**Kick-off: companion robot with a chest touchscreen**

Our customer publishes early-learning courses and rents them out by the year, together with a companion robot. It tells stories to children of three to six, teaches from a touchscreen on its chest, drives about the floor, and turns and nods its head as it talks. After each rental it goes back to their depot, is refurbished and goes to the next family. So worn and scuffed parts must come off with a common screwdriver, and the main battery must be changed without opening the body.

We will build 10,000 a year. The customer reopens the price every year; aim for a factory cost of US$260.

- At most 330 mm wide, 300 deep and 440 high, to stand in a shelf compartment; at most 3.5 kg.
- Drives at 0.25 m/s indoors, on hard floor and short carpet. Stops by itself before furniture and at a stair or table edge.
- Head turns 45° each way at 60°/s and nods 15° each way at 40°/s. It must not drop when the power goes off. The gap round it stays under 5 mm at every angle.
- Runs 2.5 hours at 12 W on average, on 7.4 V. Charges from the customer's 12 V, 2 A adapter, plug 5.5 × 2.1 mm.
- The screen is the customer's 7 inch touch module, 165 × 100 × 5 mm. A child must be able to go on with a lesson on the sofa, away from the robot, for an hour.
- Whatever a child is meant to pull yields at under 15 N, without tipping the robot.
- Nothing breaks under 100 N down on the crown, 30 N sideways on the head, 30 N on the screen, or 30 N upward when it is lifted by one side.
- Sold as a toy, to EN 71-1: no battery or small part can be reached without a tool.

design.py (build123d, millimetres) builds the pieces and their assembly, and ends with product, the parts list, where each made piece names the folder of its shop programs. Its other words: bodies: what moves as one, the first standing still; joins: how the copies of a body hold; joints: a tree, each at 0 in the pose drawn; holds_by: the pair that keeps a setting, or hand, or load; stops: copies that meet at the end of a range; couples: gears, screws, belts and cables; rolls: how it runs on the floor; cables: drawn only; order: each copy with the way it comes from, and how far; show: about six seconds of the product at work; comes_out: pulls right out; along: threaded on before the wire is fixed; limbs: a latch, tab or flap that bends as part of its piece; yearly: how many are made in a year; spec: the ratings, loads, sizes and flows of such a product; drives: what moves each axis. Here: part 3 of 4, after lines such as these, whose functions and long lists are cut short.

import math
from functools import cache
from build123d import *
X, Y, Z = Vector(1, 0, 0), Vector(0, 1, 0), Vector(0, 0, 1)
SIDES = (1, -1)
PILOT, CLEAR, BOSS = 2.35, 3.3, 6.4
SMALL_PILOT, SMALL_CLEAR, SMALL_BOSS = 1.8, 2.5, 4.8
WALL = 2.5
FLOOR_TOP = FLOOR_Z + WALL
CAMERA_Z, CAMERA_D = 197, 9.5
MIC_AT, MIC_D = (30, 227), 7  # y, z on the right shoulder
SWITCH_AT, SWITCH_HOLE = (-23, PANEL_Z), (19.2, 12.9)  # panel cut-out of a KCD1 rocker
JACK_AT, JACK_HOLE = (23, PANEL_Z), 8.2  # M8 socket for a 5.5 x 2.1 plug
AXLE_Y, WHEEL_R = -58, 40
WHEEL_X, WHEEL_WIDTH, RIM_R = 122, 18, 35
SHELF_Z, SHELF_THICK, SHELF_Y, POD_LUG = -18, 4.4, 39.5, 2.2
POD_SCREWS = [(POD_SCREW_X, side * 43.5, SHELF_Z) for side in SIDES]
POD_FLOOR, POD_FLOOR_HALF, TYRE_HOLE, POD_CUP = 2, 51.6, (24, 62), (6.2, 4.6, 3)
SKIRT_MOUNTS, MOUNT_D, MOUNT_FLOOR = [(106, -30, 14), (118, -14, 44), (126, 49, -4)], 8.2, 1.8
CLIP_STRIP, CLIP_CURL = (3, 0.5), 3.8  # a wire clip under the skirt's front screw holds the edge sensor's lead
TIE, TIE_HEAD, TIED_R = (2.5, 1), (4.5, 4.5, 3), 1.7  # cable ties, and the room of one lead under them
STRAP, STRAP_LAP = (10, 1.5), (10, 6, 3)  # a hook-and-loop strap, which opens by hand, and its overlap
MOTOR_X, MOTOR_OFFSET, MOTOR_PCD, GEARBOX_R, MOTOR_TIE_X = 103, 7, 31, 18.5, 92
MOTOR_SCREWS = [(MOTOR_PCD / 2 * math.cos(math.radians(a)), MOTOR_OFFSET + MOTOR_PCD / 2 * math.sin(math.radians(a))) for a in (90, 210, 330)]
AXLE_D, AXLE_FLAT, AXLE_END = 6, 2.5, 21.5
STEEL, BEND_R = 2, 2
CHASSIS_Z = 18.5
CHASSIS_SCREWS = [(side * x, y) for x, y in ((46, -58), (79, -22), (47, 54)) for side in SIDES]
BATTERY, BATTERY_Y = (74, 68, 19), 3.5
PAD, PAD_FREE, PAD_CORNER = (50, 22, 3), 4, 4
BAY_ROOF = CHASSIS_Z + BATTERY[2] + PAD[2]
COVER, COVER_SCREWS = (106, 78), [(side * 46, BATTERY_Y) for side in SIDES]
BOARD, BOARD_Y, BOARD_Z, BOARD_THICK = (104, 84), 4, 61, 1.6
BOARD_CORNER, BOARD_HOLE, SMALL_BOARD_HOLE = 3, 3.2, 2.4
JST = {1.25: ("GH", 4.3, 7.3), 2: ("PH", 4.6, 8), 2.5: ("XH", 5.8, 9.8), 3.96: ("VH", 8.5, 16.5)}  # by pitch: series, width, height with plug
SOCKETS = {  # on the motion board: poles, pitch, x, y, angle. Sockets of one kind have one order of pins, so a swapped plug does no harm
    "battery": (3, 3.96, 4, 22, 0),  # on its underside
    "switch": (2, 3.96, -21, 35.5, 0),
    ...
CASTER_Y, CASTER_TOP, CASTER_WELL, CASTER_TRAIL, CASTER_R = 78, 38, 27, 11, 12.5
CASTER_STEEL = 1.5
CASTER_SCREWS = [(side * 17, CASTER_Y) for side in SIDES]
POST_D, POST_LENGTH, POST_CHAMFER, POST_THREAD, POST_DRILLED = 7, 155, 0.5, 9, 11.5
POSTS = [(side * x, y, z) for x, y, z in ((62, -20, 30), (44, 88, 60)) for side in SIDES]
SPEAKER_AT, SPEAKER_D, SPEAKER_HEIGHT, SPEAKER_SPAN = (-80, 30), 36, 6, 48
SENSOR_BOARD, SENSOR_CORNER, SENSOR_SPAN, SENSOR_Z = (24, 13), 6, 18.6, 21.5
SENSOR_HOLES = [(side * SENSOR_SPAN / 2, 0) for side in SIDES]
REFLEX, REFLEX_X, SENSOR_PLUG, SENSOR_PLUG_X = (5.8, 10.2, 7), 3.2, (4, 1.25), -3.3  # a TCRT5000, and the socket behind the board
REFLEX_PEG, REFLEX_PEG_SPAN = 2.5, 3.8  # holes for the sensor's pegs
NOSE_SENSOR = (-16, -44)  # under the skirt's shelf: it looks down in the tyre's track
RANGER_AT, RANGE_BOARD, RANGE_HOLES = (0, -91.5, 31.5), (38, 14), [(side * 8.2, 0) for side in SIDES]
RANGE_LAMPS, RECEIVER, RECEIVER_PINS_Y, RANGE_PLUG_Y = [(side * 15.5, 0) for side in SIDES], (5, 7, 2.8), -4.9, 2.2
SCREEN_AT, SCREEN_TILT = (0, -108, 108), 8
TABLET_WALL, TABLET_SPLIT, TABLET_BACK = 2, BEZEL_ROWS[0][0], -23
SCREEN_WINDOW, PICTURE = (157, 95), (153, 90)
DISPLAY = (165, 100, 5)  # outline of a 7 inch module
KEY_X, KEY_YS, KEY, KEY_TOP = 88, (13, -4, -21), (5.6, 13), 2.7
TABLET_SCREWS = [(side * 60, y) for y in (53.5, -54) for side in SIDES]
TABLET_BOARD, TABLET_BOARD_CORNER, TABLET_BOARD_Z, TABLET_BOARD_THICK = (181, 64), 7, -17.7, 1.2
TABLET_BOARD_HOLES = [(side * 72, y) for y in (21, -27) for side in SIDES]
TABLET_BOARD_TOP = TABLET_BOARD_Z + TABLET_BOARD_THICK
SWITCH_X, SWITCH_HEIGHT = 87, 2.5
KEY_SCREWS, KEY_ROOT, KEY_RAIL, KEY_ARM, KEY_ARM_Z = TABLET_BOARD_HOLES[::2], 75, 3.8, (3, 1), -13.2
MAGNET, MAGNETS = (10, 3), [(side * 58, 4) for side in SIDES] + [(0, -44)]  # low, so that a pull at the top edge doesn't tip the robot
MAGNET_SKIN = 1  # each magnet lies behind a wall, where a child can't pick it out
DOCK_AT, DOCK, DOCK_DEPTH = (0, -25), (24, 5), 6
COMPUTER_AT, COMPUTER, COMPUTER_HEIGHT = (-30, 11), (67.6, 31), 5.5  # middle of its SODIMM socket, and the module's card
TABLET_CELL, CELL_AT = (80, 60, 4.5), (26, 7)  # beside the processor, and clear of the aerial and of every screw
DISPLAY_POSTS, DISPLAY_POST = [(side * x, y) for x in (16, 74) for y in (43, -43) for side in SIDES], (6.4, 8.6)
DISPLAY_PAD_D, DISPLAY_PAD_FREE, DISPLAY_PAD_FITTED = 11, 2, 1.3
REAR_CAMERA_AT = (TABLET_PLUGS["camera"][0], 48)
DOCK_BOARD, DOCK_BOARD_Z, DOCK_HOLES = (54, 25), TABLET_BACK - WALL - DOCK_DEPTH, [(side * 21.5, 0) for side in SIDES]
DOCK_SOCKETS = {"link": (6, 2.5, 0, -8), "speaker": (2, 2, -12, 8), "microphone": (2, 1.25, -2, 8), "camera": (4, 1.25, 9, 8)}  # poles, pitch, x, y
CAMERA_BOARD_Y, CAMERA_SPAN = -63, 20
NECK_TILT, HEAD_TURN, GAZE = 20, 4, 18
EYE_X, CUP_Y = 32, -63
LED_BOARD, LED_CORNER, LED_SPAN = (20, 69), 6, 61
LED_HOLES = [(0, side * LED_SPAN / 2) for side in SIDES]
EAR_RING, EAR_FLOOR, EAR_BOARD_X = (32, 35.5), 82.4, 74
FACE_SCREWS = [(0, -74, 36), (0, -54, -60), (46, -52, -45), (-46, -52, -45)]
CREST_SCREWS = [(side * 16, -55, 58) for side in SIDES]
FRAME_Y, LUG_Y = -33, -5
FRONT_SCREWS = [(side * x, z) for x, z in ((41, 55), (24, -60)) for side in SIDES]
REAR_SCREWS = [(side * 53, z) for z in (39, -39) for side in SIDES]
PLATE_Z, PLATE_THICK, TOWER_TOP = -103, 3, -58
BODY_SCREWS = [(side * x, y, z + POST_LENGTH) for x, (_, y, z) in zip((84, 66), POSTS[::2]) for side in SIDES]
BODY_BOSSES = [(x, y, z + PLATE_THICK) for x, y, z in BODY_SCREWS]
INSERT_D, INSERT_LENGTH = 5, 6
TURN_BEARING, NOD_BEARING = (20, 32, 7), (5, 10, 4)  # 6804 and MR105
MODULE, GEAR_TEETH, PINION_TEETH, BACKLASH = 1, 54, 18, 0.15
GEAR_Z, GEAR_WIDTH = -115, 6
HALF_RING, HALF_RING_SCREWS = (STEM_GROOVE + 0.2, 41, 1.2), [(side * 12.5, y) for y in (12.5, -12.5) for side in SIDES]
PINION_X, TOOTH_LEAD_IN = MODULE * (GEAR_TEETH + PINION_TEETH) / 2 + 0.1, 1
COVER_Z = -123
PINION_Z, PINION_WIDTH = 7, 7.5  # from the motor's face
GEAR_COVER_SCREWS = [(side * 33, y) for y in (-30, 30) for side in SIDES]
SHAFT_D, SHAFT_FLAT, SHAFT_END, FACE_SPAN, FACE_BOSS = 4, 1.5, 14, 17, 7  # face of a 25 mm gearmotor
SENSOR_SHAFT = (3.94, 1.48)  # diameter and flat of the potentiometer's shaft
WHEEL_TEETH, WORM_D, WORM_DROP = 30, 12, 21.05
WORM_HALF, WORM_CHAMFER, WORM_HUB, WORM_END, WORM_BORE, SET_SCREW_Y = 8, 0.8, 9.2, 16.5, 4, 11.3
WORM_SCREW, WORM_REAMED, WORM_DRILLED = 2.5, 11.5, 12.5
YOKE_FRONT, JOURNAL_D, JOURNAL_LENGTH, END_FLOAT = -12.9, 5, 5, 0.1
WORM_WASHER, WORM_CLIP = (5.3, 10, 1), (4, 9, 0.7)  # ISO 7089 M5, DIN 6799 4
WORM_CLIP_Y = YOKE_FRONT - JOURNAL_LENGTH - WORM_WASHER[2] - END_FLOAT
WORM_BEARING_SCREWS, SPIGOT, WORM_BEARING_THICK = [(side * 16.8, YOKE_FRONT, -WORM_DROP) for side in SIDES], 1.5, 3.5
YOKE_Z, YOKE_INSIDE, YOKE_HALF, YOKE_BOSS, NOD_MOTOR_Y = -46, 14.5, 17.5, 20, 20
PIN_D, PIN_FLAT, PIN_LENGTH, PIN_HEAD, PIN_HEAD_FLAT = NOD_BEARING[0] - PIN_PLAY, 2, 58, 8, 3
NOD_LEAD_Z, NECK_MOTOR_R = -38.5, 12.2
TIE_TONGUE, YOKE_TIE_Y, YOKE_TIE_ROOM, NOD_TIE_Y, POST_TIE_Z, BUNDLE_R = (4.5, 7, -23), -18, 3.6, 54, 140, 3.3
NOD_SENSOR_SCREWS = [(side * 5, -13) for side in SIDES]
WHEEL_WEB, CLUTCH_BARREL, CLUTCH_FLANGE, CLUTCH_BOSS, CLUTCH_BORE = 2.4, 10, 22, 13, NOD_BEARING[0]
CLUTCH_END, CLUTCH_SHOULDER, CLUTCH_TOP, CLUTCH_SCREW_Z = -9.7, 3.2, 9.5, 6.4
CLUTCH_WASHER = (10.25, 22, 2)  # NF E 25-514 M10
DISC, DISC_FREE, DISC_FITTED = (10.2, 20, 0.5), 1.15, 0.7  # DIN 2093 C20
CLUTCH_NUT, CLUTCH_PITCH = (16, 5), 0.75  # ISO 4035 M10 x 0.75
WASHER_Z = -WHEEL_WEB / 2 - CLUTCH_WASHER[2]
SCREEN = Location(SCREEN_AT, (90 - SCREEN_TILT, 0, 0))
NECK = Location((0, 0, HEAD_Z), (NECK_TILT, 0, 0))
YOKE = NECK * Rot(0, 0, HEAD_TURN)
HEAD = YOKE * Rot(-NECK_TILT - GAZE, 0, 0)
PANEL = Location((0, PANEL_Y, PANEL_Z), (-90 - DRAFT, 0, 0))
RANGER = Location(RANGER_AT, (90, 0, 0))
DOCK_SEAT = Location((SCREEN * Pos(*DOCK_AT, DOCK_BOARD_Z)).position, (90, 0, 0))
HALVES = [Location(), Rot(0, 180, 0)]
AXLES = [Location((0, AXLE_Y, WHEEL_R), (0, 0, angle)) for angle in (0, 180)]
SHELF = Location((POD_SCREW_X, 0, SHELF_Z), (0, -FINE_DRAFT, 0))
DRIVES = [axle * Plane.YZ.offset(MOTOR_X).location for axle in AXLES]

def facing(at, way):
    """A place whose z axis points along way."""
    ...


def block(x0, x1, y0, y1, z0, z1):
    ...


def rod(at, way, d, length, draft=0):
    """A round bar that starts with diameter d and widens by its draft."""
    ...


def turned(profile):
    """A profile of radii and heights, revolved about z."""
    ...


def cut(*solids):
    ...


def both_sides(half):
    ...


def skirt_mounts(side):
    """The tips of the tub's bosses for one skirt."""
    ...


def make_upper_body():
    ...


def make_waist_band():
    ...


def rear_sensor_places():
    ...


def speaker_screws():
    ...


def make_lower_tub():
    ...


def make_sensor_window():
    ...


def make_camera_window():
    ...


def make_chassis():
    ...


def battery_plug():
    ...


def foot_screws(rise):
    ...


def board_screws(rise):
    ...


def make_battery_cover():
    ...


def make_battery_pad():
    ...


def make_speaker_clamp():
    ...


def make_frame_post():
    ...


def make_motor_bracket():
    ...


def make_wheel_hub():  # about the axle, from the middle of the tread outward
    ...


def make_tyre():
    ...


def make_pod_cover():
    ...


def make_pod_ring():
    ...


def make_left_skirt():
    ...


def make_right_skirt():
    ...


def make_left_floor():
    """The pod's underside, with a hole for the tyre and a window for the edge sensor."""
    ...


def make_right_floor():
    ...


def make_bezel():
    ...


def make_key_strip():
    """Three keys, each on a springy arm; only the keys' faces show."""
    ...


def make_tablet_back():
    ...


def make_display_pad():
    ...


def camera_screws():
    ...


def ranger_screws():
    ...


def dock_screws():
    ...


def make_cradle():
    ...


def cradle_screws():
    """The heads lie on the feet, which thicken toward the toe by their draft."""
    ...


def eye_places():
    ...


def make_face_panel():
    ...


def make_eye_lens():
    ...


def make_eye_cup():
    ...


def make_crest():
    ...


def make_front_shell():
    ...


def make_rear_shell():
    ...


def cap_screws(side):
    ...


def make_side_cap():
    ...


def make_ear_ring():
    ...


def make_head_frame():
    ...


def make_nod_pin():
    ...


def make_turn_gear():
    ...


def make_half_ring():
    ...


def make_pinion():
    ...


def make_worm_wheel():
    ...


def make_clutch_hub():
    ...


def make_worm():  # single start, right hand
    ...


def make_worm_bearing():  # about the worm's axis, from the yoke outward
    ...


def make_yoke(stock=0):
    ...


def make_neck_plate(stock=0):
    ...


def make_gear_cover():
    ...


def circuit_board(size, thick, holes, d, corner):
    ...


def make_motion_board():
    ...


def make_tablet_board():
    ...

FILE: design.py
def make_led_board():
    return circuit_board(LED_BOARD, BOARD_THICK, LED_HOLES, SMALL_BOARD_HOLE, LED_CORNER)


def make_sensor_board():
    with BuildPart() as board:
        add(circuit_board(SENSOR_BOARD, BOARD_THICK, SENSOR_HOLES, SMALL_BOARD_HOLE, SENSOR_CORNER))
        cut(*[rod((REFLEX_X + side * REFLEX_PEG_SPAN / 2, 0, 0), Z, REFLEX_PEG, BOARD_THICK) for side in SIDES])
    return board.part


def make_range_board():
    return circuit_board(RANGE_BOARD, BOARD_THICK, RANGE_HOLES, SMALL_BOARD_HOLE, BOARD_CORNER)


def make_dock_board():
    return circuit_board(DOCK_BOARD, BOARD_THICK, DOCK_HOLES, BOARD_HOLE, BOARD_CORNER)


# Bought parts. Standard ones have their catalogue sizes; potentiometers, cameras and dock are made to order by their suppliers.


def screw(d, length, head, high):
    with BuildPart() as part:
        add(turned([
            (0, -length), (0.35 * d, -length), (d / 2, 0.2 * d - length), (d / 2, 0), (head / 2, 0),
            (head / 2, 0.55 * high), (0.3 * head, high), (0, high)
        ]))
    return part.part


def tapping(d, length):
    return screw(d, length, round(1.9 * d, 1), round(0.83 * d, 1))


def pan_head(d, length):
    return screw(d, length, {2: 4, 3: 5.6, 4: 8}[d], {2: 1.6, 3: 2.4, 4: 3.1}[d])


def tube(inner, outer, length, start=0):
    with BuildPart() as part:
        add(rod((0, 0, start), Z, outer, length))
        if inner:
            cut(rod((0, 0, start), Z, inner, length))
    return part.part


def flat_shaft(d, flat, start, end, tapped=0):
    with BuildPart() as shaft:
        add(rod((0, 0, -4), Z, d - 0.02, end + 4))
        chamfer(shaft.edges().sort_by(Axis.Z)[-1], 0.3)
        cut(block(flat, d, -d, d, start, end))
        if tapped:
            cut(rod((0, 0, end), -Z, tapped, 8))
    return shaft.part


def make_wheel_motor():
    with BuildPart() as motor:
        add(Pos(0, MOTOR_OFFSET) * turned([(0, 0), (GEARBOX_R, 0), (GEARBOX_R, -26.5), (16.5, -26.5), (16.5, -50), (15, -50), (15, -64), (0, -64)]))
        add(rod((0, 0, 0), Z, 12, 6))
        cut(rod((0, 0, -4), Z, AXLE_D + 0.04, 10), *[rod((x, y, 0), -Z, 3, 6) for x, y in MOTOR_SCREWS])
    return motor.part


def face_mounted(profile):
    with BuildPart() as unit:
        add(turned([(0, 2.5), (FACE_BOSS / 2, 2.5), (FACE_BOSS / 2, 0), (12.5, 0), *profile]))
        cut(rod((0, 0, -4), Z, SHAFT_D + 0.04, 7), *[rod((0, side * FACE_SPAN / 2, 0), -Z, 3, 6.5) for side in SIDES])
    return unit.part


def make_neck_motor():
    return face_mounted([(12.5, -21), (NECK_MOTOR_R, -21), (NECK_MOTOR_R, -50), (4, -50), (4, -52), (0, -52)])


def make_turn_sensor():
    return face_mounted([(12.5, -7), (11, -7), (11, -14), (0, -14)])


def make_nod_sensor():
    with BuildPart() as sensor:
        add(block(-YOKE_INSIDE + 0.1, -10, -8, 8, -16.5, 7))
        add(block(-YOKE_INSIDE, -10, -8, 8, -16, -10))
        cut(rod((-15, 0, 0), X, 9.04, 6), *[rod((-15, y, z), X, 2, 6) for y, z in NOD_SENSOR_SCREWS])
    return sensor.part


def make_nod_rotor():
    with BuildPart() as rotor:
        add(rod((0, 0, -14), Z, 9, 4))
        cut(rod((0, 0, -14), Z, NOD_BEARING[0] + 0.02, 4) - block(PIN_FLAT + 0.01, 5, -5, 5, -15, 0))
    return rotor.part


def make_worm_clip():
    groove_d, outside, thick = WORM_CLIP
    with BuildPart() as clip:
        add(tube(groove_d, outside, thick))
        cut(block(0, outside, -0.42 * groove_d, 0.42 * groove_d, 0, thick))
    return clip.part


def make_disc_spring():
    """As it sits, pressed down from its free height."""
    inner, outer, thick = DISC
    with BuildPart() as disc:
        add(turned([(inner / 2, 0), (outer / 2, DISC_FITTED - thick), (outer / 2, DISC_FITTED), (inner / 2, thick)]))
    return disc.part


def make_caster_plate():
    with BuildPart() as plate:
        with BuildSketch(Plane.XY.offset(CASTER_TOP)):
            RectangleRounded(42, 24, 4)
            with Locations(*[(x, 0) for x, _ in CASTER_SCREWS]):
                Circle(CLEAR / 2, mode=Mode.SUBTRACT)
        extrude(amount=-CASTER_STEEL)
        add(rod((0, 0, CASTER_TOP - CASTER_STEEL), -Z, 22, 3))
        add(rod((0, 0, CASTER_TOP - CASTER_STEEL), -Z, 6, 7))
    return plate.part


def make_caster_fork():
    top = CASTER_TOP - CASTER_STEEL - 3.02
    with BuildPart() as fork:
        add(rod((0, 0, top), -Z, 22, 4))
        for side in SIDES:
            with BuildSketch(Plane.YZ.offset(side * 6)) as leg:
                Polygon((-7, top - 1), (8, top - 1), (CASTER_TRAIL + 5, CASTER_R - 4), (CASTER_TRAIL - 5, CASTER_R - 4), align=None)
                fillet(leg.vertices().group_by(Axis.Y)[0], 2.5)
            extrude(amount=side * CASTER_STEEL)
        add(rod((-7, CASTER_TRAIL, CASTER_R), X, 4, 14))
        cut(rod((0, 0, top), -Z, 6.04, 4))
    return fork.part


def make_caster_wheel():
    with BuildPart() as wheel:
        Cylinder(CASTER_R, 11.6, rotation=(0, 90, 0))
        fillet(wheel.edges().filter_by(GeomType.CIRCLE), 3)
        cut(rod((-7, 0, 0), X, 4.06, 14))
    return wheel.part


def make_battery():
    with BuildPart() as pack:
        Box(*BATTERY, align=(Align.CENTER, Align.CENTER, Align.MIN))
        fillet(pack.edges().filter_by(Axis.Y), 7)
    return pack.part


def make_speaker():
    with BuildPart() as speaker:
        add(turned([(0, 1.5), (15, 0.8), (16, 0), (SPEAKER_D / 2, 0), (SPEAKER_D / 2, 2.5), (11, 4), (11, SPEAKER_HEIGHT), (0, SPEAKER_HEIGHT)]))
    return speaker.part


def make_main_switch():
    with BuildPart() as switch:
        add([block(-10.5, 10.5, -7.5, 7.5, 0, 2), block(-9.5, 9.5, -6.35, 6.35, -11, 0), block(-3.9, 3.9, -2.4, 2.4, -17, -11)])
        cut(*[block(side * 8, side * 10, -4, 4, -10, 0) for side in SIDES])
        with BuildSketch(Plane.XZ):
            Polygon((-8.3, 2), (8.3, 2), (8.3, 5), (0, 3.2), (-8.3, 2.6), align=None)
        extrude(amount=5, both=True)
        with BuildSketch(Plane.XZ):  # springy wings behind the panel
            Polygon((8.9, -10.5), (9.5, -10.5), (9.5, -5), (10.1, -2.6), (10.1, -2.05), (8.9, -2.05), align=None)
            mirror(about=Plane.YZ)
        extrude(amount=3, both=True)
    return switch.part


def make_charging_socket():
    with BuildPart() as socket:
        add(turned([(0, -13), (3.25, -13), (3.25, -8), (4, -8), (4, 0), (5, 0), (5, 2), (2.8, 2), (2.8, -7), (0, -7)]))
    return socket.part


def thin_nut(d, across, thick):
    with BuildPart() as nut:
        with BuildSketch():
            RegularPolygon(across / 2, 6, major_radius=False)
            Circle(d / 2, mode=Mode.SUBTRACT)
        extrude(amount=thick)
    return nut.part


def make_display_frame():
    with BuildPart() as frame:
        Box(*DISPLAY, align=(Align.CENTER, Align.CENTER, Align.MAX))
        Box(*PICTURE, 1, align=(Align.CENTER, Align.CENTER, Align.MAX), mode=Mode.SUBTRACT)
    return frame.part


def brick(length, width, height):
    with BuildPart() as part:
        Box(length, width, height, align=(Align.CENTER, Align.CENTER, Align.MIN))
    return part.part


def make_dock_pins():
    """The foot of its housing slants by the tablet's tilt."""
    with BuildPart() as pins:
        add(block(-DOCK[0] / 2, DOCK[0] / 2, -DOCK[1] / 2, DOCK[1] / 2, TABLET_BACK, TABLET_BACK - WALL))
        add(block(-DOCK[0] / 2 - 4, DOCK[0] / 2 + 4, -DOCK[1] / 2 - 2, DOCK[1] / 2 + 2, TABLET_BACK - WALL, DOCK_BOARD_Z - 1))
        cut(Location((0, 0, DOCK_BOARD_Z), (SCREEN_TILT, 0, 0)) * block(-20, 20, -10, 10, -5, 0))
    return pins.part


def make_chest_camera():
    with BuildPart() as camera:
        add(block(-13.5, 13.5, CAMERA_BOARD_Y, CAMERA_BOARD_Y + 1.2, CAMERA_Z - 7, CAMERA_Z + 7))
        add(rod((0, CAMERA_BOARD_Y, CAMERA_Z), -Y, 8, 10.5))
        cut(*[rod(at, Y, SMALL_CLEAR, 2) for at in camera_screws()])
    return camera.part


def make_rear_camera():
    with BuildPart() as camera:
        add([block(-4.25, 4.25, -4.25, 4.25, 0, 3), rod((0, 0, 0), -Z, 6, 1.6)])
    return camera.part


def make_compute_module():
    """The card lies in its socket, between two latching arms; both are drawn as one."""
    long, wide = COMPUTER
    with BuildPart() as module:
        add(block(-long / 2 - 1.5, long / 2 + 1.5, -3, 3, 0, 4))
        add([block(side * long / 2, side * (long / 2 + 1.5), -22, 0, 0, 4) for side in SIDES])
        add([block(-long / 2, long / 2, 1 - wide, 1, 2, 3), block(-7, 7, -22, -8, 3, COMPUTER_HEIGHT)])
    return module.part


def make_reflex_sensor():
    """Lamp and receiver stand each side of a barrier."""
    wide, long, high = REFLEX
    with BuildPart() as sensor:
        add([block(-wide / 2, wide / 2, -long / 2, long / 2, 0, high - 2), block(-wide / 2, wide / 2, -0.5, 0.5, 0, high)])
        add([rod((0, side * 2.5, 0), Z, 3, high - 0.2) for side in SIDES])
    return sensor.part


def make_range_lamp():
    with BuildPart() as lamp:
        add(turned([(0, 0), (1.9, 0), (1.9, 1), (1.5, 1), (1.5, 5.2), (0, 5.2)]))
        fillet(lamp.edges().sort_by(Axis.Z)[-1], 1.4)
    return lamp.part


def make_range_receiver():
    """It lies on its back, with its legs bent down into the board; they are left out."""
    with BuildPart() as receiver:
        add(brick(*RECEIVER))
        add(rod((0, 0.8, 0), Z, 4, RECEIVER[2] + 2))
        fillet(receiver.edges().sort_by(Axis.Z)[-1], 1.8)
    return receiver.part


def make_wire_clip():
    """An eye under a screw's head, and a strip that is curled round the lead."""
    (wide, thick), reach = CLIP_STRIP, SKIRT_MOUNTS[0][2] - MOTOR_OFFSET
    with BuildPart() as clip:
        add([rod((0, 0, 0), Z, SMALL_BOSS, thick), block(0, reach + 0.2, -wide / 2, wide / 2, 0, thick)])
        add(rod((reach, -wide / 2, -CLIP_CURL / 2), Y, CLIP_CURL + 2 * thick - 0.1, wide))
        cut(rod((0, 0, 0), Z, SMALL_CLEAR, thick), rod((reach, -wide / 2, -CLIP_CURL / 2), Y, CLIP_CURL, wide))
    return clip.part


def cable_tie(radius, lead_r, strip=TIE, lock=TIE_HEAD):
    """Drawn tight round something round and the leads on it, which lie toward x; its tail is cut off."""
    (wide, thick), far = strip, radius + lead_r
    angle = math.degrees(math.acos((radius - lead_r) / far))
    with BuildPart() as tie:
        add(block(-radius - lock[2], -radius - thick / 2, -lock[1] / 2, lock[1] / 2, -lock[0] / 2, lock[0] / 2))
        for more, mode in ((thick, Mode.ADD), (0, Mode.SUBTRACT)):
            with BuildSketch():
                with BuildLine():
                    back = CenterArc((0, 0), radius + more, angle, 360 - 2 * angle)
                    front = CenterArc((far, 0), lead_r + more, -angle, 2 * angle)
                    Line(back @ 1, front @ 0)
                    Line(front @ 1, back @ 0)
                make_face()
            extrude(amount=wide / 2, both=True, mode=mode)
    return tie.part


def make_yoke_tie():
    """Round the yoke's tongue and the leads that lie on it."""
    (wide, thick), half, top = TIE, TIE_TONGUE[0], YOKE_Z + 3 + YOKE_TIE_ROOM
    with BuildPart() as tie:
        add(Pos(0, YOKE_TIE_Y, YOKE_Z - TIE_HEAD[2]) * brick(*TIE_HEAD[:2], TIE_HEAD[2] - thick / 2))
        for more, mode in ((thick, Mode.ADD), (0, Mode.SUBTRACT)):
            with BuildSketch(Plane.XZ.offset(-YOKE_TIE_Y)) as loop:
                Polygon(*both_sides([(half + more, YOKE_Z - more), (half + more, top + more)]), align=None)
                fillet(loop.vertices().group_by(Axis.Y)[-1], 1.5 + more)
                if more:
                    fillet(loop.vertices().group_by(Axis.Y)[0], more)
            extrude(amount=wide / 2, both=True, mode=mode)
    return tie.part


def plug_height(pitch):
    return JST[pitch][2]


def socket(poles, pitch):
    """A keyed JST socket with its plug in it."""
    half, (_, wide, high) = (poles - 1) * pitch / 2 + 2, JST[pitch]
    with BuildPart() as part:
        add([
            block(-half, half, -wide / 2, wide / 2, 0, high - 2),
            block(0.6 - half, half - 0.6, 0.6 - wide / 2, wide / 2 - 0.6, 0, high),
            block(-1, 1, 0, wide / 2, 0, high)
        ])
    return part.part


def driven(points, way, back=0):
    """Places for screws that are driven along way, with their heads that far short of the points."""
    return [facing(Vector(at) - way * back, -way) for at in points]


def socket_name(poles, pitch):
    return f"Socket {JST[pitch][0]}{poles}"


def socket_places(poles, pitch):
    places = {name: Location((x, BOARD_Y + y, BOARD_Z + BOARD_THICK), (0, 0, angle)) for name, (*_, x, y, angle) in SOCKETS.items()}
    places["battery"] = Location((*battery_plug(), BOARD_Z), (180, 0, 0))
    return [place for name, place in places.items() if SOCKETS[name][:2] == (poles, pitch)]


WHEELS = [axle * Plane.YZ.offset(WHEEL_X).location for axle in AXLES]
CASTER = Pos(0, CASTER_Y, 0)
TURN_MOTOR, TURN_SENSOR = [NECK * Pos(side * PINION_X, 0, COVER_Z) for side in SIDES]
PINION_PHASE = Rot(0, 0, 180 / PINION_TEETH - HEAD_TURN * GEAR_TEETH / PINION_TEETH)
NOD_MOTOR = YOKE * Pos(0, NOD_MOTOR_Y, -WORM_DROP) * Rot(90, 0, 0)
WORM_PHASE = -30
WORM = YOKE * Pos(0, 0, -WORM_DROP) * Rot(-90, 0, 0) * Rot(0, 0, WORM_PHASE)
ON_PIN = HEAD * Plane((0, 0, 0), x_dir=Z, z_dir=X).location
NOD_BEARINGS = [YOKE * facing(X * side * YOKE_BOSS, X * -side) for side in SIDES]
TURN_BEARINGS = [NECK * Pos(0, 0, z) for z in (TOWER_TOP - TURN_BEARING[2], PLATE_Z)]
# A small board carries its lamps on top and its socket underneath
LED_BOARDS = [
    HEAD * half * Plane(at, x_dir=across, z_dir=way).location
    for at, across, way in (((EYE_X, CUP_Y + 2 + BOARD_THICK, 0), X, -Y), ((EAR_BOARD_X - BOARD_THICK, 0, 0), Y, X))
    for half in HALVES
]
NOSE_BOARDS = [axle * SHELF * Pos(NOSE_SENSOR[0], side * NOSE_SENSOR[1]) * Rot(180, 0, 0) for axle, side in zip(AXLES, SIDES)]
SEATED_BOARDS = [place * Rot(180, 0, 0) * Pos(0, 0, -BOARD_THICK) for place in rear_sensor_places()]
SENSOR_BOARDS = NOSE_BOARDS + SEATED_BOARDS
SENSOR_PLUGS = [board * Location((SENSOR_PLUG_X, 0, 0), (180, 0, 90)) for board in SENSOR_BOARDS]
SENSOR_SCREWS = [board * place for board in NOSE_BOARDS for place in driven(SENSOR_HOLES, -Z, BOARD_THICK)]
SENSOR_SCREWS += [board * place for board in SEATED_BOARDS for place in driven(SENSOR_HOLES, Z)]
WORM_BEARING = YOKE * Location((0, YOKE_FRONT, -WORM_DROP), (90, 0, 0))
MIC_X = -107
RANGE_PLUG = RANGER * Location((0, RANGE_PLUG_Y - 2.5, -BOARD_THICK - JST[SENSOR_PLUG[1]][1] / 2), (-90, 0, 0))  # its mouth faces up
DOCK_PLUGS = {name: DOCK_SEAT * Location((x, y, -BOARD_THICK), (0, 180, 0)) for name, (*_, x, y) in DOCK_SOCKETS.items()}
WIRE_CLIPS = [Plane(skirt_mounts(side)[0] + X * side * MOUNT_FLOOR, x_dir=-Z, z_dir=X * side).location for side in SIDES]
SKIRT_SCREWS = [
    facing(tip + X * side * (MOUNT_FLOOR + CLIP_STRIP[1] * (k == 0)), X * side) for side in SIDES for k, tip in enumerate(skirt_mounts(side))
]
MOTOR_TIES = [Plane((side * MOTOR_TIE_X, AXLE_Y, WHEEL_R + MOTOR_OFFSET), x_dir=-Y, z_dir=X).location for side in SIDES]
NOD_TIE = YOKE * Plane((0, NOD_TIE_Y, -WORM_DROP), x_dir=-Z, z_dir=Y).location
POST_TIE = Pos(*POSTS[3][:2], POST_TIE_Z)

if __name__ == "__main__":
    long_screw, short_screw, small_screw, small_long_screw = tapping(2.9, 9.5), tapping(2.9, 8), tapping(2.2, 6.5), tapping(2.2, 9.5)
    bracket, hub, tyre = make_motor_bracket(), make_wheel_hub(), make_tyre()
    pod_cover, pod_ring, post = make_pod_cover(), make_pod_ring(), make_frame_post()
    side_cap, ear_ring, lens, cup, pinion = make_side_cap(), make_ear_ring(), make_eye_lens(), make_eye_cup(), make_pinion()
    led_board, sensor_board, wheel_motor, neck_motor = make_led_board(), make_sensor_board(), make_wheel_motor(), make_neck_motor()
    neck_shaft, magnet = flat_shaft(SHAFT_D, SHAFT_FLAT, PINION_Z, SHAFT_END), tube(0, *MAGNET)
    assembly = Compound(children=[
        Location() * make_lower_tub(),  # Lower tub-1
        Location() * make_waist_band(),  # Waist band-1
        Location() * make_upper_body(),  # Upper body-1
        Location() * make_sensor_window(),  # Sensor window-1
        Location() * make_camera_window(),  # Camera window-1
        Location() * make_chassis(),  # Chassis-1
        *[place * long_screw for place in driven([(x, y, FLOOR_TOP) for x, y in CHASSIS_SCREWS], Z)],  # Chassis screw
        Location((0, BATTERY_Y, CHASSIS_Z)) * make_battery(),  # Battery-1
        Location((0, BATTERY_Y, BAY_ROOF - PAD_FREE)) * make_battery_pad(),  # Battery pad-1
        Location() * make_battery_cover(),  # Battery cover-1
        *[place * long_screw for place in driven([(x, y, FLOOR_TOP) for x, y in COVER_SCREWS], Z)],  # Cover screw
        CASTER * make_caster_plate(),  # Caster plate-1
        CASTER * make_caster_fork(),  # Caster fork-1
        CASTER * Location((0, CASTER_TRAIL, CASTER_R)) * make_caster_wheel(),  # Caster wheel-1
        *[place * long_screw for place in driven([(x, y, CASTER_TOP) for x, y in CASTER_SCREWS], Z, CASTER_STEEL)],  # Caster screw
        Location((*SPEAKER_AT, FLOOR_TOP)) * make_speaker(),  # Speaker-1
        Location((*SPEAKER_AT, FLOOR_TOP + SPEAKER_HEIGHT)) * make_speaker_clamp(),  # Speaker clamp-1
        *[place * small_screw for place in driven(speaker_screws(), -Z, 2)],  # Speaker screw
        PANEL * Pos(SWITCH_AT[0], 0) * make_main_switch(),  # Main switch-1
        PANEL * Pos(JACK_AT[0], 0) * make_charging_socket(),  # Charging socket-1
        PANEL * Location((JACK_AT[0], 0, -2), (180, 0, 0)) * thin_nut(8, 13, 4),  # Socket nut-1
        *[place * sensor_board for place in SENSOR_BOARDS],  # Sensor board
        *[place * Pos(REFLEX_X, 0, BOARD_THICK) * make_reflex_sensor() for place in SENSOR_BOARDS],  # Reflex sensor
        *[place * socket(*SENSOR_PLUG) for place in SENSOR_PLUGS],  # Sensor socket
        *[place * small_screw for place in SENSOR_SCREWS],  # Sensor screw
        RANGER * Pos(0, 0, -BOARD_THICK) * make_range_board(),  # Range board-1
        *[RANGER * Pos(*at) * make_range_lamp() for at in RANGE_LAMPS],  # Range lamp
        RANGER * make_range_receiver(),  # Range receiver-1
        RANGE_PLUG * socket(*SENSOR_PLUG),  # Range socket-1
        *[place * small_screw for place in driven(ranger_screws(), -Y, BOARD_THICK)],  # Range screw
        Location((0, BOARD_Y, BOARD_Z)) * make_motion_board(),  # Motion board-1
        *[place * short_screw for place in driven(board_screws(BOARD_THICK), -Z)],  # Board screw
        *[place * socket(2, 2.5) for place in socket_places(2, 2.5)],  # Socket XH2
        *[place * socket(6, 2.5) for place in socket_places(6, 2.5)],  # Socket XH6
        *[place * socket(2, 3.96) for place in socket_places(2, 3.96)],  # Socket VH2
        *[place * socket(3, 3.96) for place in socket_places(3, 3.96)],  # Socket VH3
        *[place * socket(4, 2) for place in socket_places(4, 2)],  # Socket PH4
        *[place * socket(5, 2) for place in socket_places(5, 2)],  # Socket PH5
        *[place * socket(6, 2) for place in socket_places(6, 2)],  # Socket PH6
        *[place * socket(8, 2) for place in socket_places(8, 2)],  # Socket PH8
        *[drive * bracket for drive in DRIVES],  # Motor bracket
        *[place * short_screw for place in driven(foot_screws(STEEL), -Z)],  # Bracket screw
        *[drive * wheel_motor for drive in DRIVES],  # Wheel motor
        *[drive * flat_shaft(AXLE_D, AXLE_FLAT, 7, AXLE_END, 3) for drive in DRIVES],  # Wheel shaft
        *[drive * Pos(x, y, STEEL) * pan_head(3, 6) for drive in DRIVES for x, y in MOTOR_SCREWS],  # Motor screw
        *[wheel * hub for wheel in WHEELS],  # Wheel hub
        *[wheel * tyre for wheel in WHEELS],  # Tyre
        *[drive * Pos(0, 0, AXLE_END + 2.5) * pan_head(3, 8) for drive in DRIVES],  # Wheel screw
        AXLES[0] * make_left_skirt(),  # Left skirt-1
        AXLES[0] * make_right_skirt(),  # Right skirt-1
        *[place * make_wire_clip() for place in WIRE_CLIPS],  # Wire clip
        *[place * tapping(2.2, 8) for place in SKIRT_SCREWS],  # Skirt screw
        *[place * cable_tie(GEARBOX_R, TIED_R) for place in MOTOR_TIES],  # Motor tie
        *[axle * pod_cover for axle in AXLES],  # Pod cover
        *[axle * pod_ring for axle in AXLES],  # Pod ring
        AXLES[0] * make_left_floor(),  # Left floor-1
        AXLES[0] * make_right_floor(),  # Right floor-1
        *[axle * place * small_long_screw for axle in AXLES for place in driven(POD_SCREWS, Z, POD_LUG + POD_CUP[2])],  # Pod screw
        Location() * make_cradle(),  # Cradle-1
        *[place * long_screw for place in driven(cradle_screws(), -Z)],  # Cradle screw
        *[SCREEN * Pos(x, y, TABLET_BACK - MAGNET_SKIN - MAGNET[1]) * magnet for x, y in MAGNETS],  # Cradle magnet
        SCREEN * Pos(*DOCK_AT) * make_dock_pins(),  # Dock pins-1
        DOCK_SEAT * Pos(0, 0, -BOARD_THICK) * make_dock_board(),  # Dock board-1
        DOCK_PLUGS["link"] * socket(*DOCK_SOCKETS["link"][:2]),  # Link socket-1
        DOCK_PLUGS["speaker"] * socket(*DOCK_SOCKETS["speaker"][:2]),  # Speaker socket-1
        DOCK_PLUGS["microphone"] * socket(*DOCK_SOCKETS["microphone"][:2]),  # Microphone socket-1
        DOCK_PLUGS["camera"] * socket(*DOCK_SOCKETS["camera"][:2]),  # Camera socket-1
        *[place * short_screw for place in driven(dock_screws(), -Y, BOARD_THICK)],  # Dock screw
        Location() * make_chest_camera(),  # Chest camera-1
        *[place * small_screw for place in driven(camera_screws(), -Y, 1.2)],  # Camera screw
        facing((MIC_X, *MIC_AT), X) * tube(0, MIC_D - 0.06, 6),  # Microphone-1
        SCREEN * make_bezel(),  # Bezel-1
        SCREEN * make_key_strip(),  # Key strip-1
        SCREEN * make_display_frame(),  # Display frame-1
        SCREEN * Pos(0, 0, -1) * brick(*PICTURE, 1),  # Display glass-1
        SCREEN * Pos(*CELL_AT, -DISPLAY[2] - TABLET_CELL[2]) * brick(*TABLET_CELL),  # Tablet cell-1
        *[SCREEN * Pos(x, y, -DISPLAY[2] - DISPLAY_PAD_FREE) * make_display_pad() for x, y in DISPLAY_POSTS],  # Display pad
        SCREEN * Pos(0, 0, TABLET_BOARD_Z) * make_tablet_board(),  # Tablet board-1
        SCREEN * Pos(*COMPUTER_AT, TABLET_BOARD_TOP) * make_compute_module(),  # Compute module-1
        *[SCREEN * Pos(SWITCH_X, y, TABLET_BOARD_TOP) * brick(3.2, 4.2, SWITCH_HEIGHT) for y in KEY_YS],  # Key switch
        SCREEN * Pos(*DOCK_AT, TABLET_BACK) * brick(*DOCK, TABLET_BOARD_Z - TABLET_BACK),  # Dock contacts-1
        *[SCREEN * Pos(x, y, TABLET_BOARD_TOP) * tapping(2.2, 6) for x, y in TABLET_BOARD_HOLES[1::2]],  # Tablet board screw
        *[SCREEN * Pos(x, y, TABLET_BOARD_TOP + KEY_RAIL) * small_long_screw for x, y in KEY_SCREWS],  # Key screw
        SCREEN * make_tablet_back(),  # Tablet back-1
        SCREEN * Pos(*REAR_CAMERA_AT, TABLET_BACK + TABLET_WALL) * make_rear_camera(),  # Rear camera-1
        *[SCREEN * Pos(x, y, TABLET_BACK + MAGNET_SKIN) * magnet for x, y in MAGNETS],  # Tablet magnet
        *[SCREEN * place * small_long_screw for place in driven([(x, y, TABLET_SPLIT) for x, y in TABLET_SCREWS], Z, 2)],  # Tablet screw
        *[Location(at) * post for at in POSTS],  # Frame post
        POST_TIE * cable_tie(POST_D / 2, BUNDLE_R, STRAP, STRAP_LAP),  # Post tie-1
        *[place * pan_head(3, 10) for place in driven(POSTS, Z, 2.5)],  # Post foot screw
        *[place * pan_head(3, 10) for place in driven([(x, y, z + POST_LENGTH) for x, y, z in POSTS], -Z, PLATE_THICK)],  # Post head screw
        *[facing(at, -Z) * tube(4, INSERT_D, INSERT_LENGTH, -INSERT_LENGTH) for at in BODY_BOSSES],  # Body insert
        *[place * pan_head(4, 8) for place in driven(BODY_SCREWS, Z)],  # Body screw
        NECK * make_neck_plate(),  # Neck plate-1
        *[place * tube(24.2, *TURN_BEARING[1:]) for place in TURN_BEARINGS],  # Turn bearing outer
        *[place * tube(TURN_BEARING[0], 23.8, TURN_BEARING[2]) for place in TURN_BEARINGS],  # Turn bearing inner
        YOKE * make_turn_gear(),  # Turn gear-1

        *[YOKE * Location((0, 0, GEAR_Z - HALF_RING[2]), (0, 0, angle)) * make_half_ring() for angle in (0, 180)],  # Half ring
        *[YOKE * place * small_screw for place in driven([(*at, GEAR_Z) for at in HALF_RING_SCREWS], Z, HALF_RING[2])],  # Half ring screw
        NECK * make_gear_cover(),  # Gear cover-1
        *[NECK * place * long_screw for place in driven([(x, y, PLATE_Z) for x, y in GEAR_COVER_SCREWS], Z, WALL)],  # Gear cover screw
        TURN_MOTOR * neck_motor,  # Turn motor-1
        TURN_MOTOR * PINION_PHASE * neck_shaft,  # Turn shaft-1
        TURN_SENSOR * make_turn_sensor(),  # Turn sensor-1
        TURN_SENSOR * PINION_PHASE * flat_shaft(*SENSOR_SHAFT, PINION_Z, SHAFT_END),  # Turn sensor shaft-1
        *[unit * PINION_PHASE * Pos(0, 0, PINION_Z) * pinion for unit in (TURN_MOTOR, TURN_SENSOR)],  # Pinion
        *[unit * Pos(0, side * FACE_SPAN / 2, WALL) * pan_head(3, 8) for unit in (TURN_MOTOR, TURN_SENSOR) for side in SIDES],  # Turn unit screw
        YOKE * make_yoke(),  # Yoke-1
        NOD_MOTOR * Rot(0, 0, 90) * neck_motor,  # Nod motor-1
        NOD_MOTOR * Rot(0, 0, -WORM_PHASE) * neck_shaft,  # Nod shaft-1
        *[NOD_MOTOR * Pos(side * FACE_SPAN / 2, 0, 3) * pan_head(3, 8) for side in SIDES],  # Nod motor screw
        NOD_TIE * cable_tie(NECK_MOTOR_R, TIED_R),  # Nod tie-1
        YOKE * make_yoke_tie(),  # Yoke tie-1
        WORM * make_worm(),  # Worm-1
        WORM * facing((SHAFT_FLAT + 3, 0, SET_SCREW_Y), X) * tube(0, WORM_SCREW, 3, -3),  # Worm screw-1
        WORM_BEARING * make_worm_bearing(),  # Worm bearing-1
        *[YOKE * place * small_long_screw for place in driven(WORM_BEARING_SCREWS, Y, WORM_BEARING_THICK)],  # Worm bearing screw
        WORM * Pos(0, 0, WORM_CLIP_Y) * tube(*WORM_WASHER),  # Worm washer-1
        WORM * Pos(0, 0, WORM_CLIP_Y - WORM_CLIP[2]) * make_worm_clip(),  # Worm clip-1
        YOKE * make_nod_sensor(),  # Nod sensor-1
        ON_PIN * make_nod_rotor(),  # Nod sensor rotor-1
        *[YOKE * place * pan_head(2, 6) for place in driven([(-YOKE_HALF, y, z) for y, z in NOD_SENSOR_SCREWS], X)],  # Nod sensor screw
        *[place * tube(7.1, *NOD_BEARING[1:]) for place in NOD_BEARINGS],  # Nod bearing outer
        *[place * tube(NOD_BEARING[0], 7, NOD_BEARING[2]) for place in NOD_BEARINGS],  # Nod bearing inner
        ON_PIN * make_clutch_hub(),  # Clutch hub-1
        ON_PIN * facing((PIN_FLAT + 5, 0, CLUTCH_SCREW_Z), X) * tube(0, 3, 5, -5),  # Clutch screw-1
        ON_PIN * make_worm_wheel(),  # Worm wheel-1
        ON_PIN * Pos(0, 0, WASHER_Z) * tube(*CLUTCH_WASHER),  # Clutch washer-1
        ON_PIN * Pos(0, 0, WASHER_Z - DISC_FITTED) * make_disc_spring(),  # Disc spring-1
        ON_PIN * Pos(0, 0, WASHER_Z - DISC_FITTED - CLUTCH_NUT[1]) * thin_nut(CLUTCH_BARREL, *CLUTCH_NUT),  # Clutch nut-1
        HEAD * make_nod_pin(),  # Nod pin-1
        HEAD * make_head_frame(),  # Head frame-1
        HEAD * make_front_shell(),  # Front shell-1
        *[HEAD * place * long_screw for place in driven([(x, FRAME_Y, z) for x, z in FRONT_SCREWS], -Y, WALL)],  # Front shell screw
        HEAD * make_face_panel(),  # Face panel-1
        HEAD * make_crest(),  # Crest-1
        *[HEAD * place * small_screw for place in driven(FACE_SCREWS + CREST_SCREWS, -Y, 1.8)],  # Face screw
        *[HEAD * eye * lens for eye in eye_places()],  # Eye lens
        *[HEAD * half * cup for half in HALVES],  # Eye cup
        *[place * led_board for place in LED_BOARDS],  # LED board
        *[place * Rot(180, 0, 90) * socket(2, 2) for place in LED_BOARDS],  # LED socket
        *[board * place * small_long_screw for board in LED_BOARDS[:2] for place in driven(LED_HOLES, Z)],  # Eye screw
        *[board * place * small_screw for board in LED_BOARDS[2:] for place in driven(LED_HOLES, Z)],  # Ear screw
        *[HEAD * half * side_cap for half in HALVES],  # Side cap
        *[HEAD * place * small_screw for place in driven(cap_screws(1), -Y)],  # Cap screw
        *[HEAD * half * ear_ring for half in HALVES],  # Ear ring
        HEAD * make_rear_shell(),  # Rear shell-1
        *[HEAD * place * tapping(2.9, 13) for place in driven([(x, LUG_Y, z) for x, z in REAR_SCREWS], -Y, 2 * WALL)],  # Rear shell screw
    ])


def copies(name, count):
    return [f"{name}-{k}" for k in range(1, count + 1)]


def way(place, direction=Z):
    """A direction of a unit, in the robot's frame."""
    return list((place * Pos(direction)).position - place.position)


def put(names, side=None, travel=30, **more):
    """A step of the assembly; a name without a number is the only copy of its piece."""
    names = [names] if isinstance(names, str) else names
    step = {"put": [name if name[0] == "@" or name.rpartition("-")[2].isdigit() else f"{name}-1" for name in names], **more}
    return step if side is None else {**step, "from": list(side), "travel": travel}


def group(name, *steps):
    return {"group": name, "steps": list(steps)}


def made(name, material, finish):
    return {name: {"folder": name.lower().replace(" ", "_"), "material": material, "finish": finish}}


def unit(name, finish, material, grams, holes=()):
    threads = [{"male": False, "d": d, "pitch": {2: 0.4, 3: 0.5}[d], "from": list(start), "to": list(end)} for d, start, end in holes]
    return {"bought": name, "finish": finish, "material": material, "grams": grams, **({"threads": threads} if threads else {})}


WHITE, BLACK, STEEL_LOOK = "#f1ece2 plastic", "#151515 plastic", "zinc steel"
WHEEL_MOTOR = "gear motor 37 mm 7.4 V 3 W 100:1 60 rpm with Hall encoder"
TURN_MOTOR_TYPE = "gear motor 25 mm 7.4 V 1 W 30 rpm with slip clutch 0.15 N m"
NOD_MOTOR_TYPE = "gear motor 25 mm 7.4 V 1.5 W 200 rpm"
# The turn's potentiometer has no dead gap, and goes round 300 degrees between the neck's stops, where its zero is learnt:
# its two wipers give the angle wherever its pinion happens to mesh
TURN_SENSOR_TYPE = "endless rotary potentiometer 10k, closed ring track of 360 degrees, two wipers 90 degrees apart, face mounted"
CASTER_TYPE, DISPLAY_TYPE = "swivel castor 25 mm", "7 inch touch display 1024 x 600, MIPI DSI, with backlight driver, 3.3 V 1.5 W"
FACE_HOLES = [(3, (0, side * FACE_SPAN / 2, 0), (0, side * FACE_SPAN / 2, -6.5)) for side in SIDES]
# Machine screws and set screws have a locking patch; the clutch's nut is locked with adhesive once it is set
SCREWS = {
    "TAPPING 2.9x9.5": ["Chassis", "Cover", "Caster", "Cradle", "Gear cover", "Front shell"],
    "TAPPING 2.9x8": ["Board", "Bracket", "Dock"],
    "TAPPING 2.9x13": ["Rear shell"],
    "TAPPING 2.2x6": ["Tablet board"],
    "TAPPING 2.2x6.5": ["Speaker", "Sensor", "Half ring", "Camera", "Face", "Ear", "Range", "Cap"],
    "TAPPING 2.2x8": ["Skirt"],
    "TAPPING 2.2x9.5": ["Tablet", "Key", "Eye", "Worm bearing", "Pod"],
    "ISO7045 M2x6": ["Nod sensor"],
    "ISO7045 M3x6": ["Motor"],
    "ISO7045 M3x8": ["Wheel", "Turn unit", "Nod motor"],
    "ISO7045 M3x10": ["Post foot", "Post head"],
    "ISO7045 M4x8": ["Body"],
    "ISO4026 M2.5x3": ["Worm"],
    "ISO4026 M3x5": ["Clutch"],
}
BOARD_SOCKETS = {socket_name(poles, pitch): len(socket_places(poles, pitch)) for poles, pitch, *_ in SOCKETS.values()}
BOARD_SOCKET_COPIES = [copy for name, count in BOARD_SOCKETS.items() for copy in copies(name, count)]
DOCK_SOCKET_COPIES = [f"{name.title()} socket-1" for name in DOCK_SOCKETS]
DISPLAY_PADS = copies("Display pad", len(DISPLAY_POSTS))
BATTERY_SOCKET = socket_name(*SOCKETS["battery"][:2]) + "-1"

pieces = {}
for name in (
    "Lower tub", "Upper body", "Battery cover", "Pod cover", "Left skirt", "Right skirt", "Bezel", "Key strip",
    "Tablet back", "Front shell", "Rear shell", "Crest", "Side cap", "Eye cup"
):
    pieces |= made(name, "ABS", WHITE)
for name in ("Waist band", "Chassis", "Cradle", "Speaker clamp", "Gear cover", "Head frame", "Left floor", "Right floor"):
    pieces |= made(name, "ABS", BLACK)
for name in ("Motion board", "Tablet board", "LED board", "Sensor board", "Range board", "Dock board"):
    pieces |= made(name, "FR4", "#1c6b3a plastic")
for row in (
    ("Sensor window", "PC", "#120c0c plastic"),
    ("Camera window", "acrylic", "#101018 plastic"),
    ("Face panel", "PC", "#cbc6da plastic"),
    ("Eye lens", "PC", "#1418e6 plastic"),
    ("Ear ring", "PC", "#2f6fe8 plastic"),
    ("Pod ring", "ABS", "#1f7f9c plastic"),
    ("Wheel hub", "PA6-GF30", BLACK),
    ("Tyre", "TPE", "black rubber"),
    ("Battery pad", "foam", "black foam"),
    ("Display pad", "foam", "black foam"),
    ("Motor bracket", "galvanised steel DX51D", STEEL_LOOK),
    ("Half ring", "galvanised steel DX51D", STEEL_LOOK),
    ("Frame post", "free-cutting steel 11SMnPb30", STEEL_LOOK),
    ("Nod pin", "stainless steel 303", "stainless steel"),
    ("Worm", "brass C360", "brass"),
    ("Clutch hub", "brass C360", "brass"),
    ("Worm wheel", "acetal (POM)", "white plastic"),
    ("Worm bearing", "acetal (POM)", "white plastic"),
    ("Turn gear", "acetal (POM)", "white plastic"),
    ("Pinion", "PA6", "#e6dcc0 plastic"),
    ("Neck plate", "PA6-GF30", "dark grey plastic"),
    ("Yoke", "PA6-GF30", "dark grey plastic"),
):
    pieces |= made(*row)
pieces |= {f"{use} screw": {"bought": size} for size, uses in SCREWS.items() for use in uses}
pieces |= {name: unit(f"JST {name[7:9]} {name[9:]}-pole connector, socket with plug", "white plastic", "PA6", 0.6) for name in BOARD_SOCKETS}
pieces |= {
    f"{name.title()} socket": unit(f"JST {JST[pitch][0]} {poles}-pole connector, socket with plug", "white plastic", "PA6", 0.3)
    for name, (poles, pitch, *_) in (DOCK_SOCKETS | {"sensor": SENSOR_PLUG}).items()
}
pieces |= {
    f"{name} tie": {**unit(f"cable tie 2.5 x {length}", "white plastic", "PA6", 0.3), "flexible": True}
    for name, length in (("Motor", 160), ("Nod", 160), ("Yoke", 100))
}
pieces |= {"Post tie": {**unit("hook-and-loop strap 10 x 60", "black plastic", "PA6", 0.3), "flexible": True}}
pieces |= {
    "Wheel motor": unit(WHEEL_MOTOR, "steel", "steel", 175, [(3, (x, y, 0), (x, y, -6)) for x, y in MOTOR_SCREWS]),
    "Wheel shaft": unit(WHEEL_MOTOR, "steel", "steel", 6, [(3, (0, 0, AXLE_END), (0, 0, AXLE_END - 8))]),
    "Turn motor": unit(TURN_MOTOR_TYPE, "steel", "steel", 90, FACE_HOLES),
    "Turn shaft": unit(TURN_MOTOR_TYPE, "steel", "steel", 2),
    "Nod motor": unit(NOD_MOTOR_TYPE, "steel", "steel", 85, FACE_HOLES),
    "Nod shaft": unit(NOD_MOTOR_TYPE, "steel", "steel", 2),
    "Turn sensor": unit(TURN_SENSOR_TYPE, "blue plastic", "PBT-GF30", 10, FACE_HOLES),
    "Turn sensor shaft": unit(TURN_SENSOR_TYPE, "steel", "steel", 2),
    "Nod sensor": unit(
        "hollow-shaft potentiometer 10k", "blue plastic", "PBT-GF30", 2, [(2, (-YOKE_INSIDE, y, z), (-10, y, z)) for y, z in NOD_SENSOR_SCREWS]
    ),
    "Nod sensor rotor": unit("hollow-shaft potentiometer 10k", "white plastic", "acetal (POM)", 0.3),
    "Turn bearing outer": {"bought": "BEARING 6804"},
    "Turn bearing inner": {"bought": "BEARING 6804"},
    "Nod bearing outer": unit("ball bearing MR105ZZ 5 x 10 x 4", "steel", "steel", 0.9),
    "Nod bearing inner": unit("ball bearing MR105ZZ 5 x 10 x 4", "steel", "steel", 0.4),
    "Worm washer": {"bought": "ISO7089 M5"},
    "Worm clip": {"bought": "DIN6799 4"},
    "Clutch washer": unit("flat washer NF E 25-514 M10, 10.25 x 22 x 2", STEEL_LOOK, "steel", 4.7),
    "Disc spring": unit(f"disc spring DIN 2093 C20, 20 x 10.2 x 0.5, free height {DISC_FREE}", "blackened steel", "spring steel", 0.9),
    "Clutch nut": {"bought": "ISO4035 M10x0.75"},
    "Caster plate": unit(CASTER_TYPE, STEEL_LOOK, "steel", 16),
    "Caster fork": unit(CASTER_TYPE, STEEL_LOOK, "steel", 14),
    "Caster wheel": unit(CASTER_TYPE, "dark grey plastic", "PA6", 6),
    "Battery": unit("lithium-ion battery pack 7.4 V 4500 mAh, four 18650 cells, with protection and thermistor", "blue plastic", "PVC", 190),
    "Tablet cell": unit("lithium-polymer cell 456080, 3.7 V 2800 mAh with protection and thermistor", "aluminium", "aluminium", 50),
    "Compute module": unit("Raspberry Pi Compute Module 3+, 1 GB and 8 GB, in a SODIMM socket 4 high", "#1c6b3a plastic", "FR4", 12),
    "Display frame": unit(DISPLAY_TYPE, BLACK, "steel", 100),
    "Display glass": unit(DISPLAY_TYPE, "#3f97dc plastic", "glass", 35),
    "Speaker": unit("speaker 36 mm 8 ohm 1 W", "black plastic", "steel", 9),
    "Microphone": unit("electret microphone 6 mm in a rubber boot", "black rubber", "rubber", 0.5),
    "Chest camera": unit("camera module 0.3 MP, USB", "black plastic", "FR4", 3),
    "Rear camera": unit("camera module 2 MP, MIPI CSI, on a flat cable", "black plastic", "PC", 0.5),
    "Dock pins": unit("spring-pin connector, 16 poles, 2 A and 0.4 N each", "black plastic", "PBT-GF30", 3),
    "Dock contacts": unit("contact-pad connector, 16 poles, 2 A each", "black plastic", "PBT-GF30", 1.5),
    "Key switch": unit("tactile switch PTS810", "black plastic", "PBT-GF30", 0.1),
    "Reflex sensor": unit("infrared reflex sensor TCRT5000, with daylight filter", "black plastic", "PC", 0.3),
    "Range lamp": unit("infrared LED TSAL4400, 3 mm, 940 nm, 100 mA", "#39406b plastic", "PC", 0.1),
    "Range receiver": unit("infrared proximity receiver TSSP58P38, 38 kHz, range to 2 m", "black plastic", "PC", 0.3),
    "Range socket": unit("JST GH 4-pole connector, side-entry socket with plug", "white plastic", "PA6", 0.3),
    "Wire clip": unit("wire clip with eye, soft steel in a sleeve", "black plastic", "steel", 0.3),
    "LED socket": unit("JST PH 2-pole connector, socket with plug", "white plastic", "PA6", 0.3),
    "Cradle magnet": {"bought": "MAGNET 10x3"},
    "Tablet magnet": {"bought": "MAGNET 10x3"},
    "Body insert": {"bought": "INSERT M4x6"},
    "Main switch": unit("rocker switch KCD1, 6 A", "black plastic", "PA6", 4),
    "Charging socket": {"bought": "JACK 5.5x2.1"},
    "Socket nut": {"bought": "ISO4035 M8x1"},
}

NECK_UP, GAZE_BACK, SCREEN_OUT, PIN_WAY, YOKE_BACK = [Vector(way(*row)) for row in ((NECK,), (HEAD, Y), (SCREEN,), (YOKE, X), (YOKE, Y))]


def wheel_drive(k, side):
    out, mine = X * side, lambda name, count: copies(name, 2 * count)[(k - 1) * count : k * count]
    return [
        put(f"Motor bracket-{k}", Z, 110),
        put(mine("Bracket screw", 4), Z, 15),
        put([f"Wheel motor-{k}", f"Wheel shaft-{k}"], path=[list(out * -24), [0, 0, 100]]),
        put(mine("Motor screw", 3), out),
        group(f"skirt {k}", put("Left skirt" if side > 0 else "Right skirt"), *sensor_steps(k, -Z, -Z)),
        put(f"@skirt {k}", out, 50),
        put(f"Wire clip-{k}", out, 30),
        put(mine("Skirt screw", 3), out, 30),
        put(f"Motor tie-{k}", in_place="tied"),
        group(f"wheel {k}", put(f"Wheel hub-{k}"), put(f"Tyre-{k}", in_place="poured")),  # injected round the hub
        put(f"@wheel {k}", out, 40),
        put(f"Wheel screw-{k}", out),
        put(f"Pod cover-{k}", out, 50),
        put("Left floor" if side > 0 else "Right floor", -Z, 30),
        put(mine("Pod screw", 2), -Z, 20),
        put(f"Pod ring-{k}", out, 15),
    ]


def led_steps(k, side):
    return [group(f"LED board {k}", put(f"LED board-{k}"), put(f"LED socket-{k}", side, 10)), put(f"@LED board {k}", side, 40)]


def sensor_steps(k, looks, side):
    fitted = [put(f"Sensor board-{k}"), put(f"Sensor socket-{k}", -looks, 10), put(f"Reflex sensor-{k}", looks, 10)]
    return [group(f"sensor {k}", *fitted), put(f"@sensor {k}", side, 40), put(copies("Sensor screw", 2 * k)[-2:], side, 20)]


def side_cap_steps(k, side):
    out = PIN_WAY * side
    fitted = [
        put(f"Side cap-{k}"),
        put(f"Ear ring-{k}", out, 15),
        *led_steps(k + 2, -out),
        put(copies("Ear screw", 4)[2 * k - 2 : 2 * k], -out, 15)
    ]
    return [group(f"side cap {k}", *fitted), put(f"@side cap {k}", GAZE_BACK, 130), put(copies("Cap screw", 4)[k - 1 :: 2], GAZE_BACK, 15)]


order = [
    put("Lower tub"),
    put("Sensor window", path=[[0, 22, 0], [0, 0, 110]]),
    put("Main switch", way(PANEL), 40),
    put("Charging socket", way(PANEL), 35),
    put("Socket nut", path=[way(PANEL, Z * -14), [0, 0, 100]]),
    put("Speaker", Z, 110),
    put("Speaker clamp", Z, 110),
    put(copies("Speaker screw", 2), Z, 15),
    *sensor_steps(3, -Z, Z),
    *sensor_steps(4, -Z, Z),
    put("Chassis", Z, 110),
    put(copies("Chassis screw", 6), -Z, 15),
    put(["Caster plate", "Caster fork", "Caster wheel"], -Z, 45),
    put(copies("Caster screw", 2), -Z, 45),
    *wheel_drive(1, 1),
    *wheel_drive(2, -1),
    group(
        "cradle",
        put("Cradle"),
        put(copies("Cradle magnet", 3), Y, 10),
        group("dock board", put("Dock board"), put("Dock pins", -Y, 10), put(DOCK_SOCKET_COPIES, Y, 10)),
        put("@dock board", Y, 25),
        put(copies("Dock screw", 2), Y, 15),
        put("Chest camera", Y, 20),
        put(copies("Camera screw", 2), Y, 15),
        group("ranger", put("Range board"), put("Range socket", Y, 10), put(["Range receiver", *copies("Range lamp", 2)], -Y, 10)),
        put("@ranger", Y, 60),
        put(copies("Range screw", 2), Y, 15),
    ),
    put("@cradle", Z, 110),
    put(copies("Cradle screw", 4), Z, 15),
    group(
        "motion board", put("Motion board"), put(BATTERY_SOCKET, -Z, 10), put([copy for copy in BOARD_SOCKET_COPIES if copy != BATTERY_SOCKET], Z, 10)
    ),
    put("@motion board", Z, 170),
    put(copies("Board screw", 4), Z, 15),
    group(
        "head",
        put("Yoke"),
        put(["Nod bearing outer-1", "Nod bearing inner-1"], PIN_WAY, 15),
        put(["Nod bearing outer-2", "Nod bearing inner-2"], -PIN_WAY, 15),
        put(["Nod motor", "Nod shaft"], YOKE_BACK, 20),
        put(copies("Nod motor screw", 2), -YOKE_BACK, 40),
        put("Nod tie", in_place="tied"),
        put("Worm", -YOKE_BACK, 35),
        put("Worm bearing", -YOKE_BACK, 15),
        put(copies("Worm bearing screw", 2), -YOKE_BACK, 15),
        put("Worm washer", -YOKE_BACK, 10),
        put("Worm clip", way(WORM, -X), 10),
        put("Worm screw", way(WORM, X), 5),
        put(["Nod sensor", "Nod sensor rotor"], NECK_UP, 35),
        put(copies("Nod sensor screw", 2), -PIN_WAY, 15),
        group(
            "clutch",
            put("Clutch hub"),
            put("Worm wheel", -PIN_WAY, 15),
            put("Clutch washer", -PIN_WAY, 15),
            put("Disc spring", -PIN_WAY, 15),
            put("Clutch nut", -PIN_WAY, 15),
        ),
        put("@clutch", NECK_UP, 35),
        put("Head frame", -GAZE_BACK, 70),
        put("Nod pin", PIN_WAY, PIN_LENGTH + 5),
        put("Clutch screw", way(ON_PIN, X), 8),
        group(
            "face",
            put("Front shell"),
            put("Face panel", -GAZE_BACK, 50),
            put("Crest", -GAZE_BACK, 90),
            put(copies("Face screw", 6), GAZE_BACK, 15),
            put(copies("Eye lens", 2), GAZE_BACK, 90),
            put(copies("Eye cup", 2), GAZE_BACK, 90),
            *led_steps(1, GAZE_BACK),
            *led_steps(2, GAZE_BACK),
            put(copies("Eye screw", 4), GAZE_BACK, 15),
        ),
        put("@face", -GAZE_BACK, 90),
        put(copies("Front shell screw", 4), GAZE_BACK, 15),
        *side_cap_steps(1, 1),
        *side_cap_steps(2, -1),
        put("Yoke tie", in_place="tied"),
        put("Rear shell", GAZE_BACK, 110),
        put(copies("Rear shell screw", 4), GAZE_BACK, 80),
    ),
    group(
        "turn drive",
        put("Gear cover"),
        put(["Turn motor", "Turn shaft"], -NECK_UP, 20),
        put(["Turn sensor", "Turn sensor shaft"], -NECK_UP, 20),
        put(copies("Turn unit screw", 4), NECK_UP, 30),
        put(copies("Pinion", 2), NECK_UP, 20),
    ),
    group(
        "upper body",
        put("Upper body"),
        put(copies("Body insert", 4), -Z, 15),
        put("Camera window", -Y, 15),
        put("Microphone", X, 15),
        group(
            "neck plate",
            put("Neck plate"),
            put(["Turn bearing outer-1", "Turn bearing inner-1"], NECK_UP, 15),
            put(["Turn bearing outer-2", "Turn bearing inner-2"], -NECK_UP, 15),
            put(copies("Frame post", 4), -Z, 15),
            put(copies("Post head screw", 4), Z, 15),
        ),
        put("@neck plate", -Z, 220),
        put(copies("Body screw", 4), -Z, 15),
        put("@head", NECK_UP, 120),
        put("Turn gear", -NECK_UP, 25),
        put("Half ring-1", YOKE_BACK, 20),
        put("Half ring-2", -YOKE_BACK, 20),
        put(copies("Half ring screw", 4), -NECK_UP, 15),
        put("@turn drive", -NECK_UP, 25),
        put(copies("Gear cover screw", 4), -NECK_UP, 15),
        put("Post tie", in_place="tied"),
    ),
    put("Waist band", Z, 170),
    put("@upper body", Z, 190),
    put(copies("Post foot screw", 4), -Z, 60),
    put("Battery pad", -Z, 35),
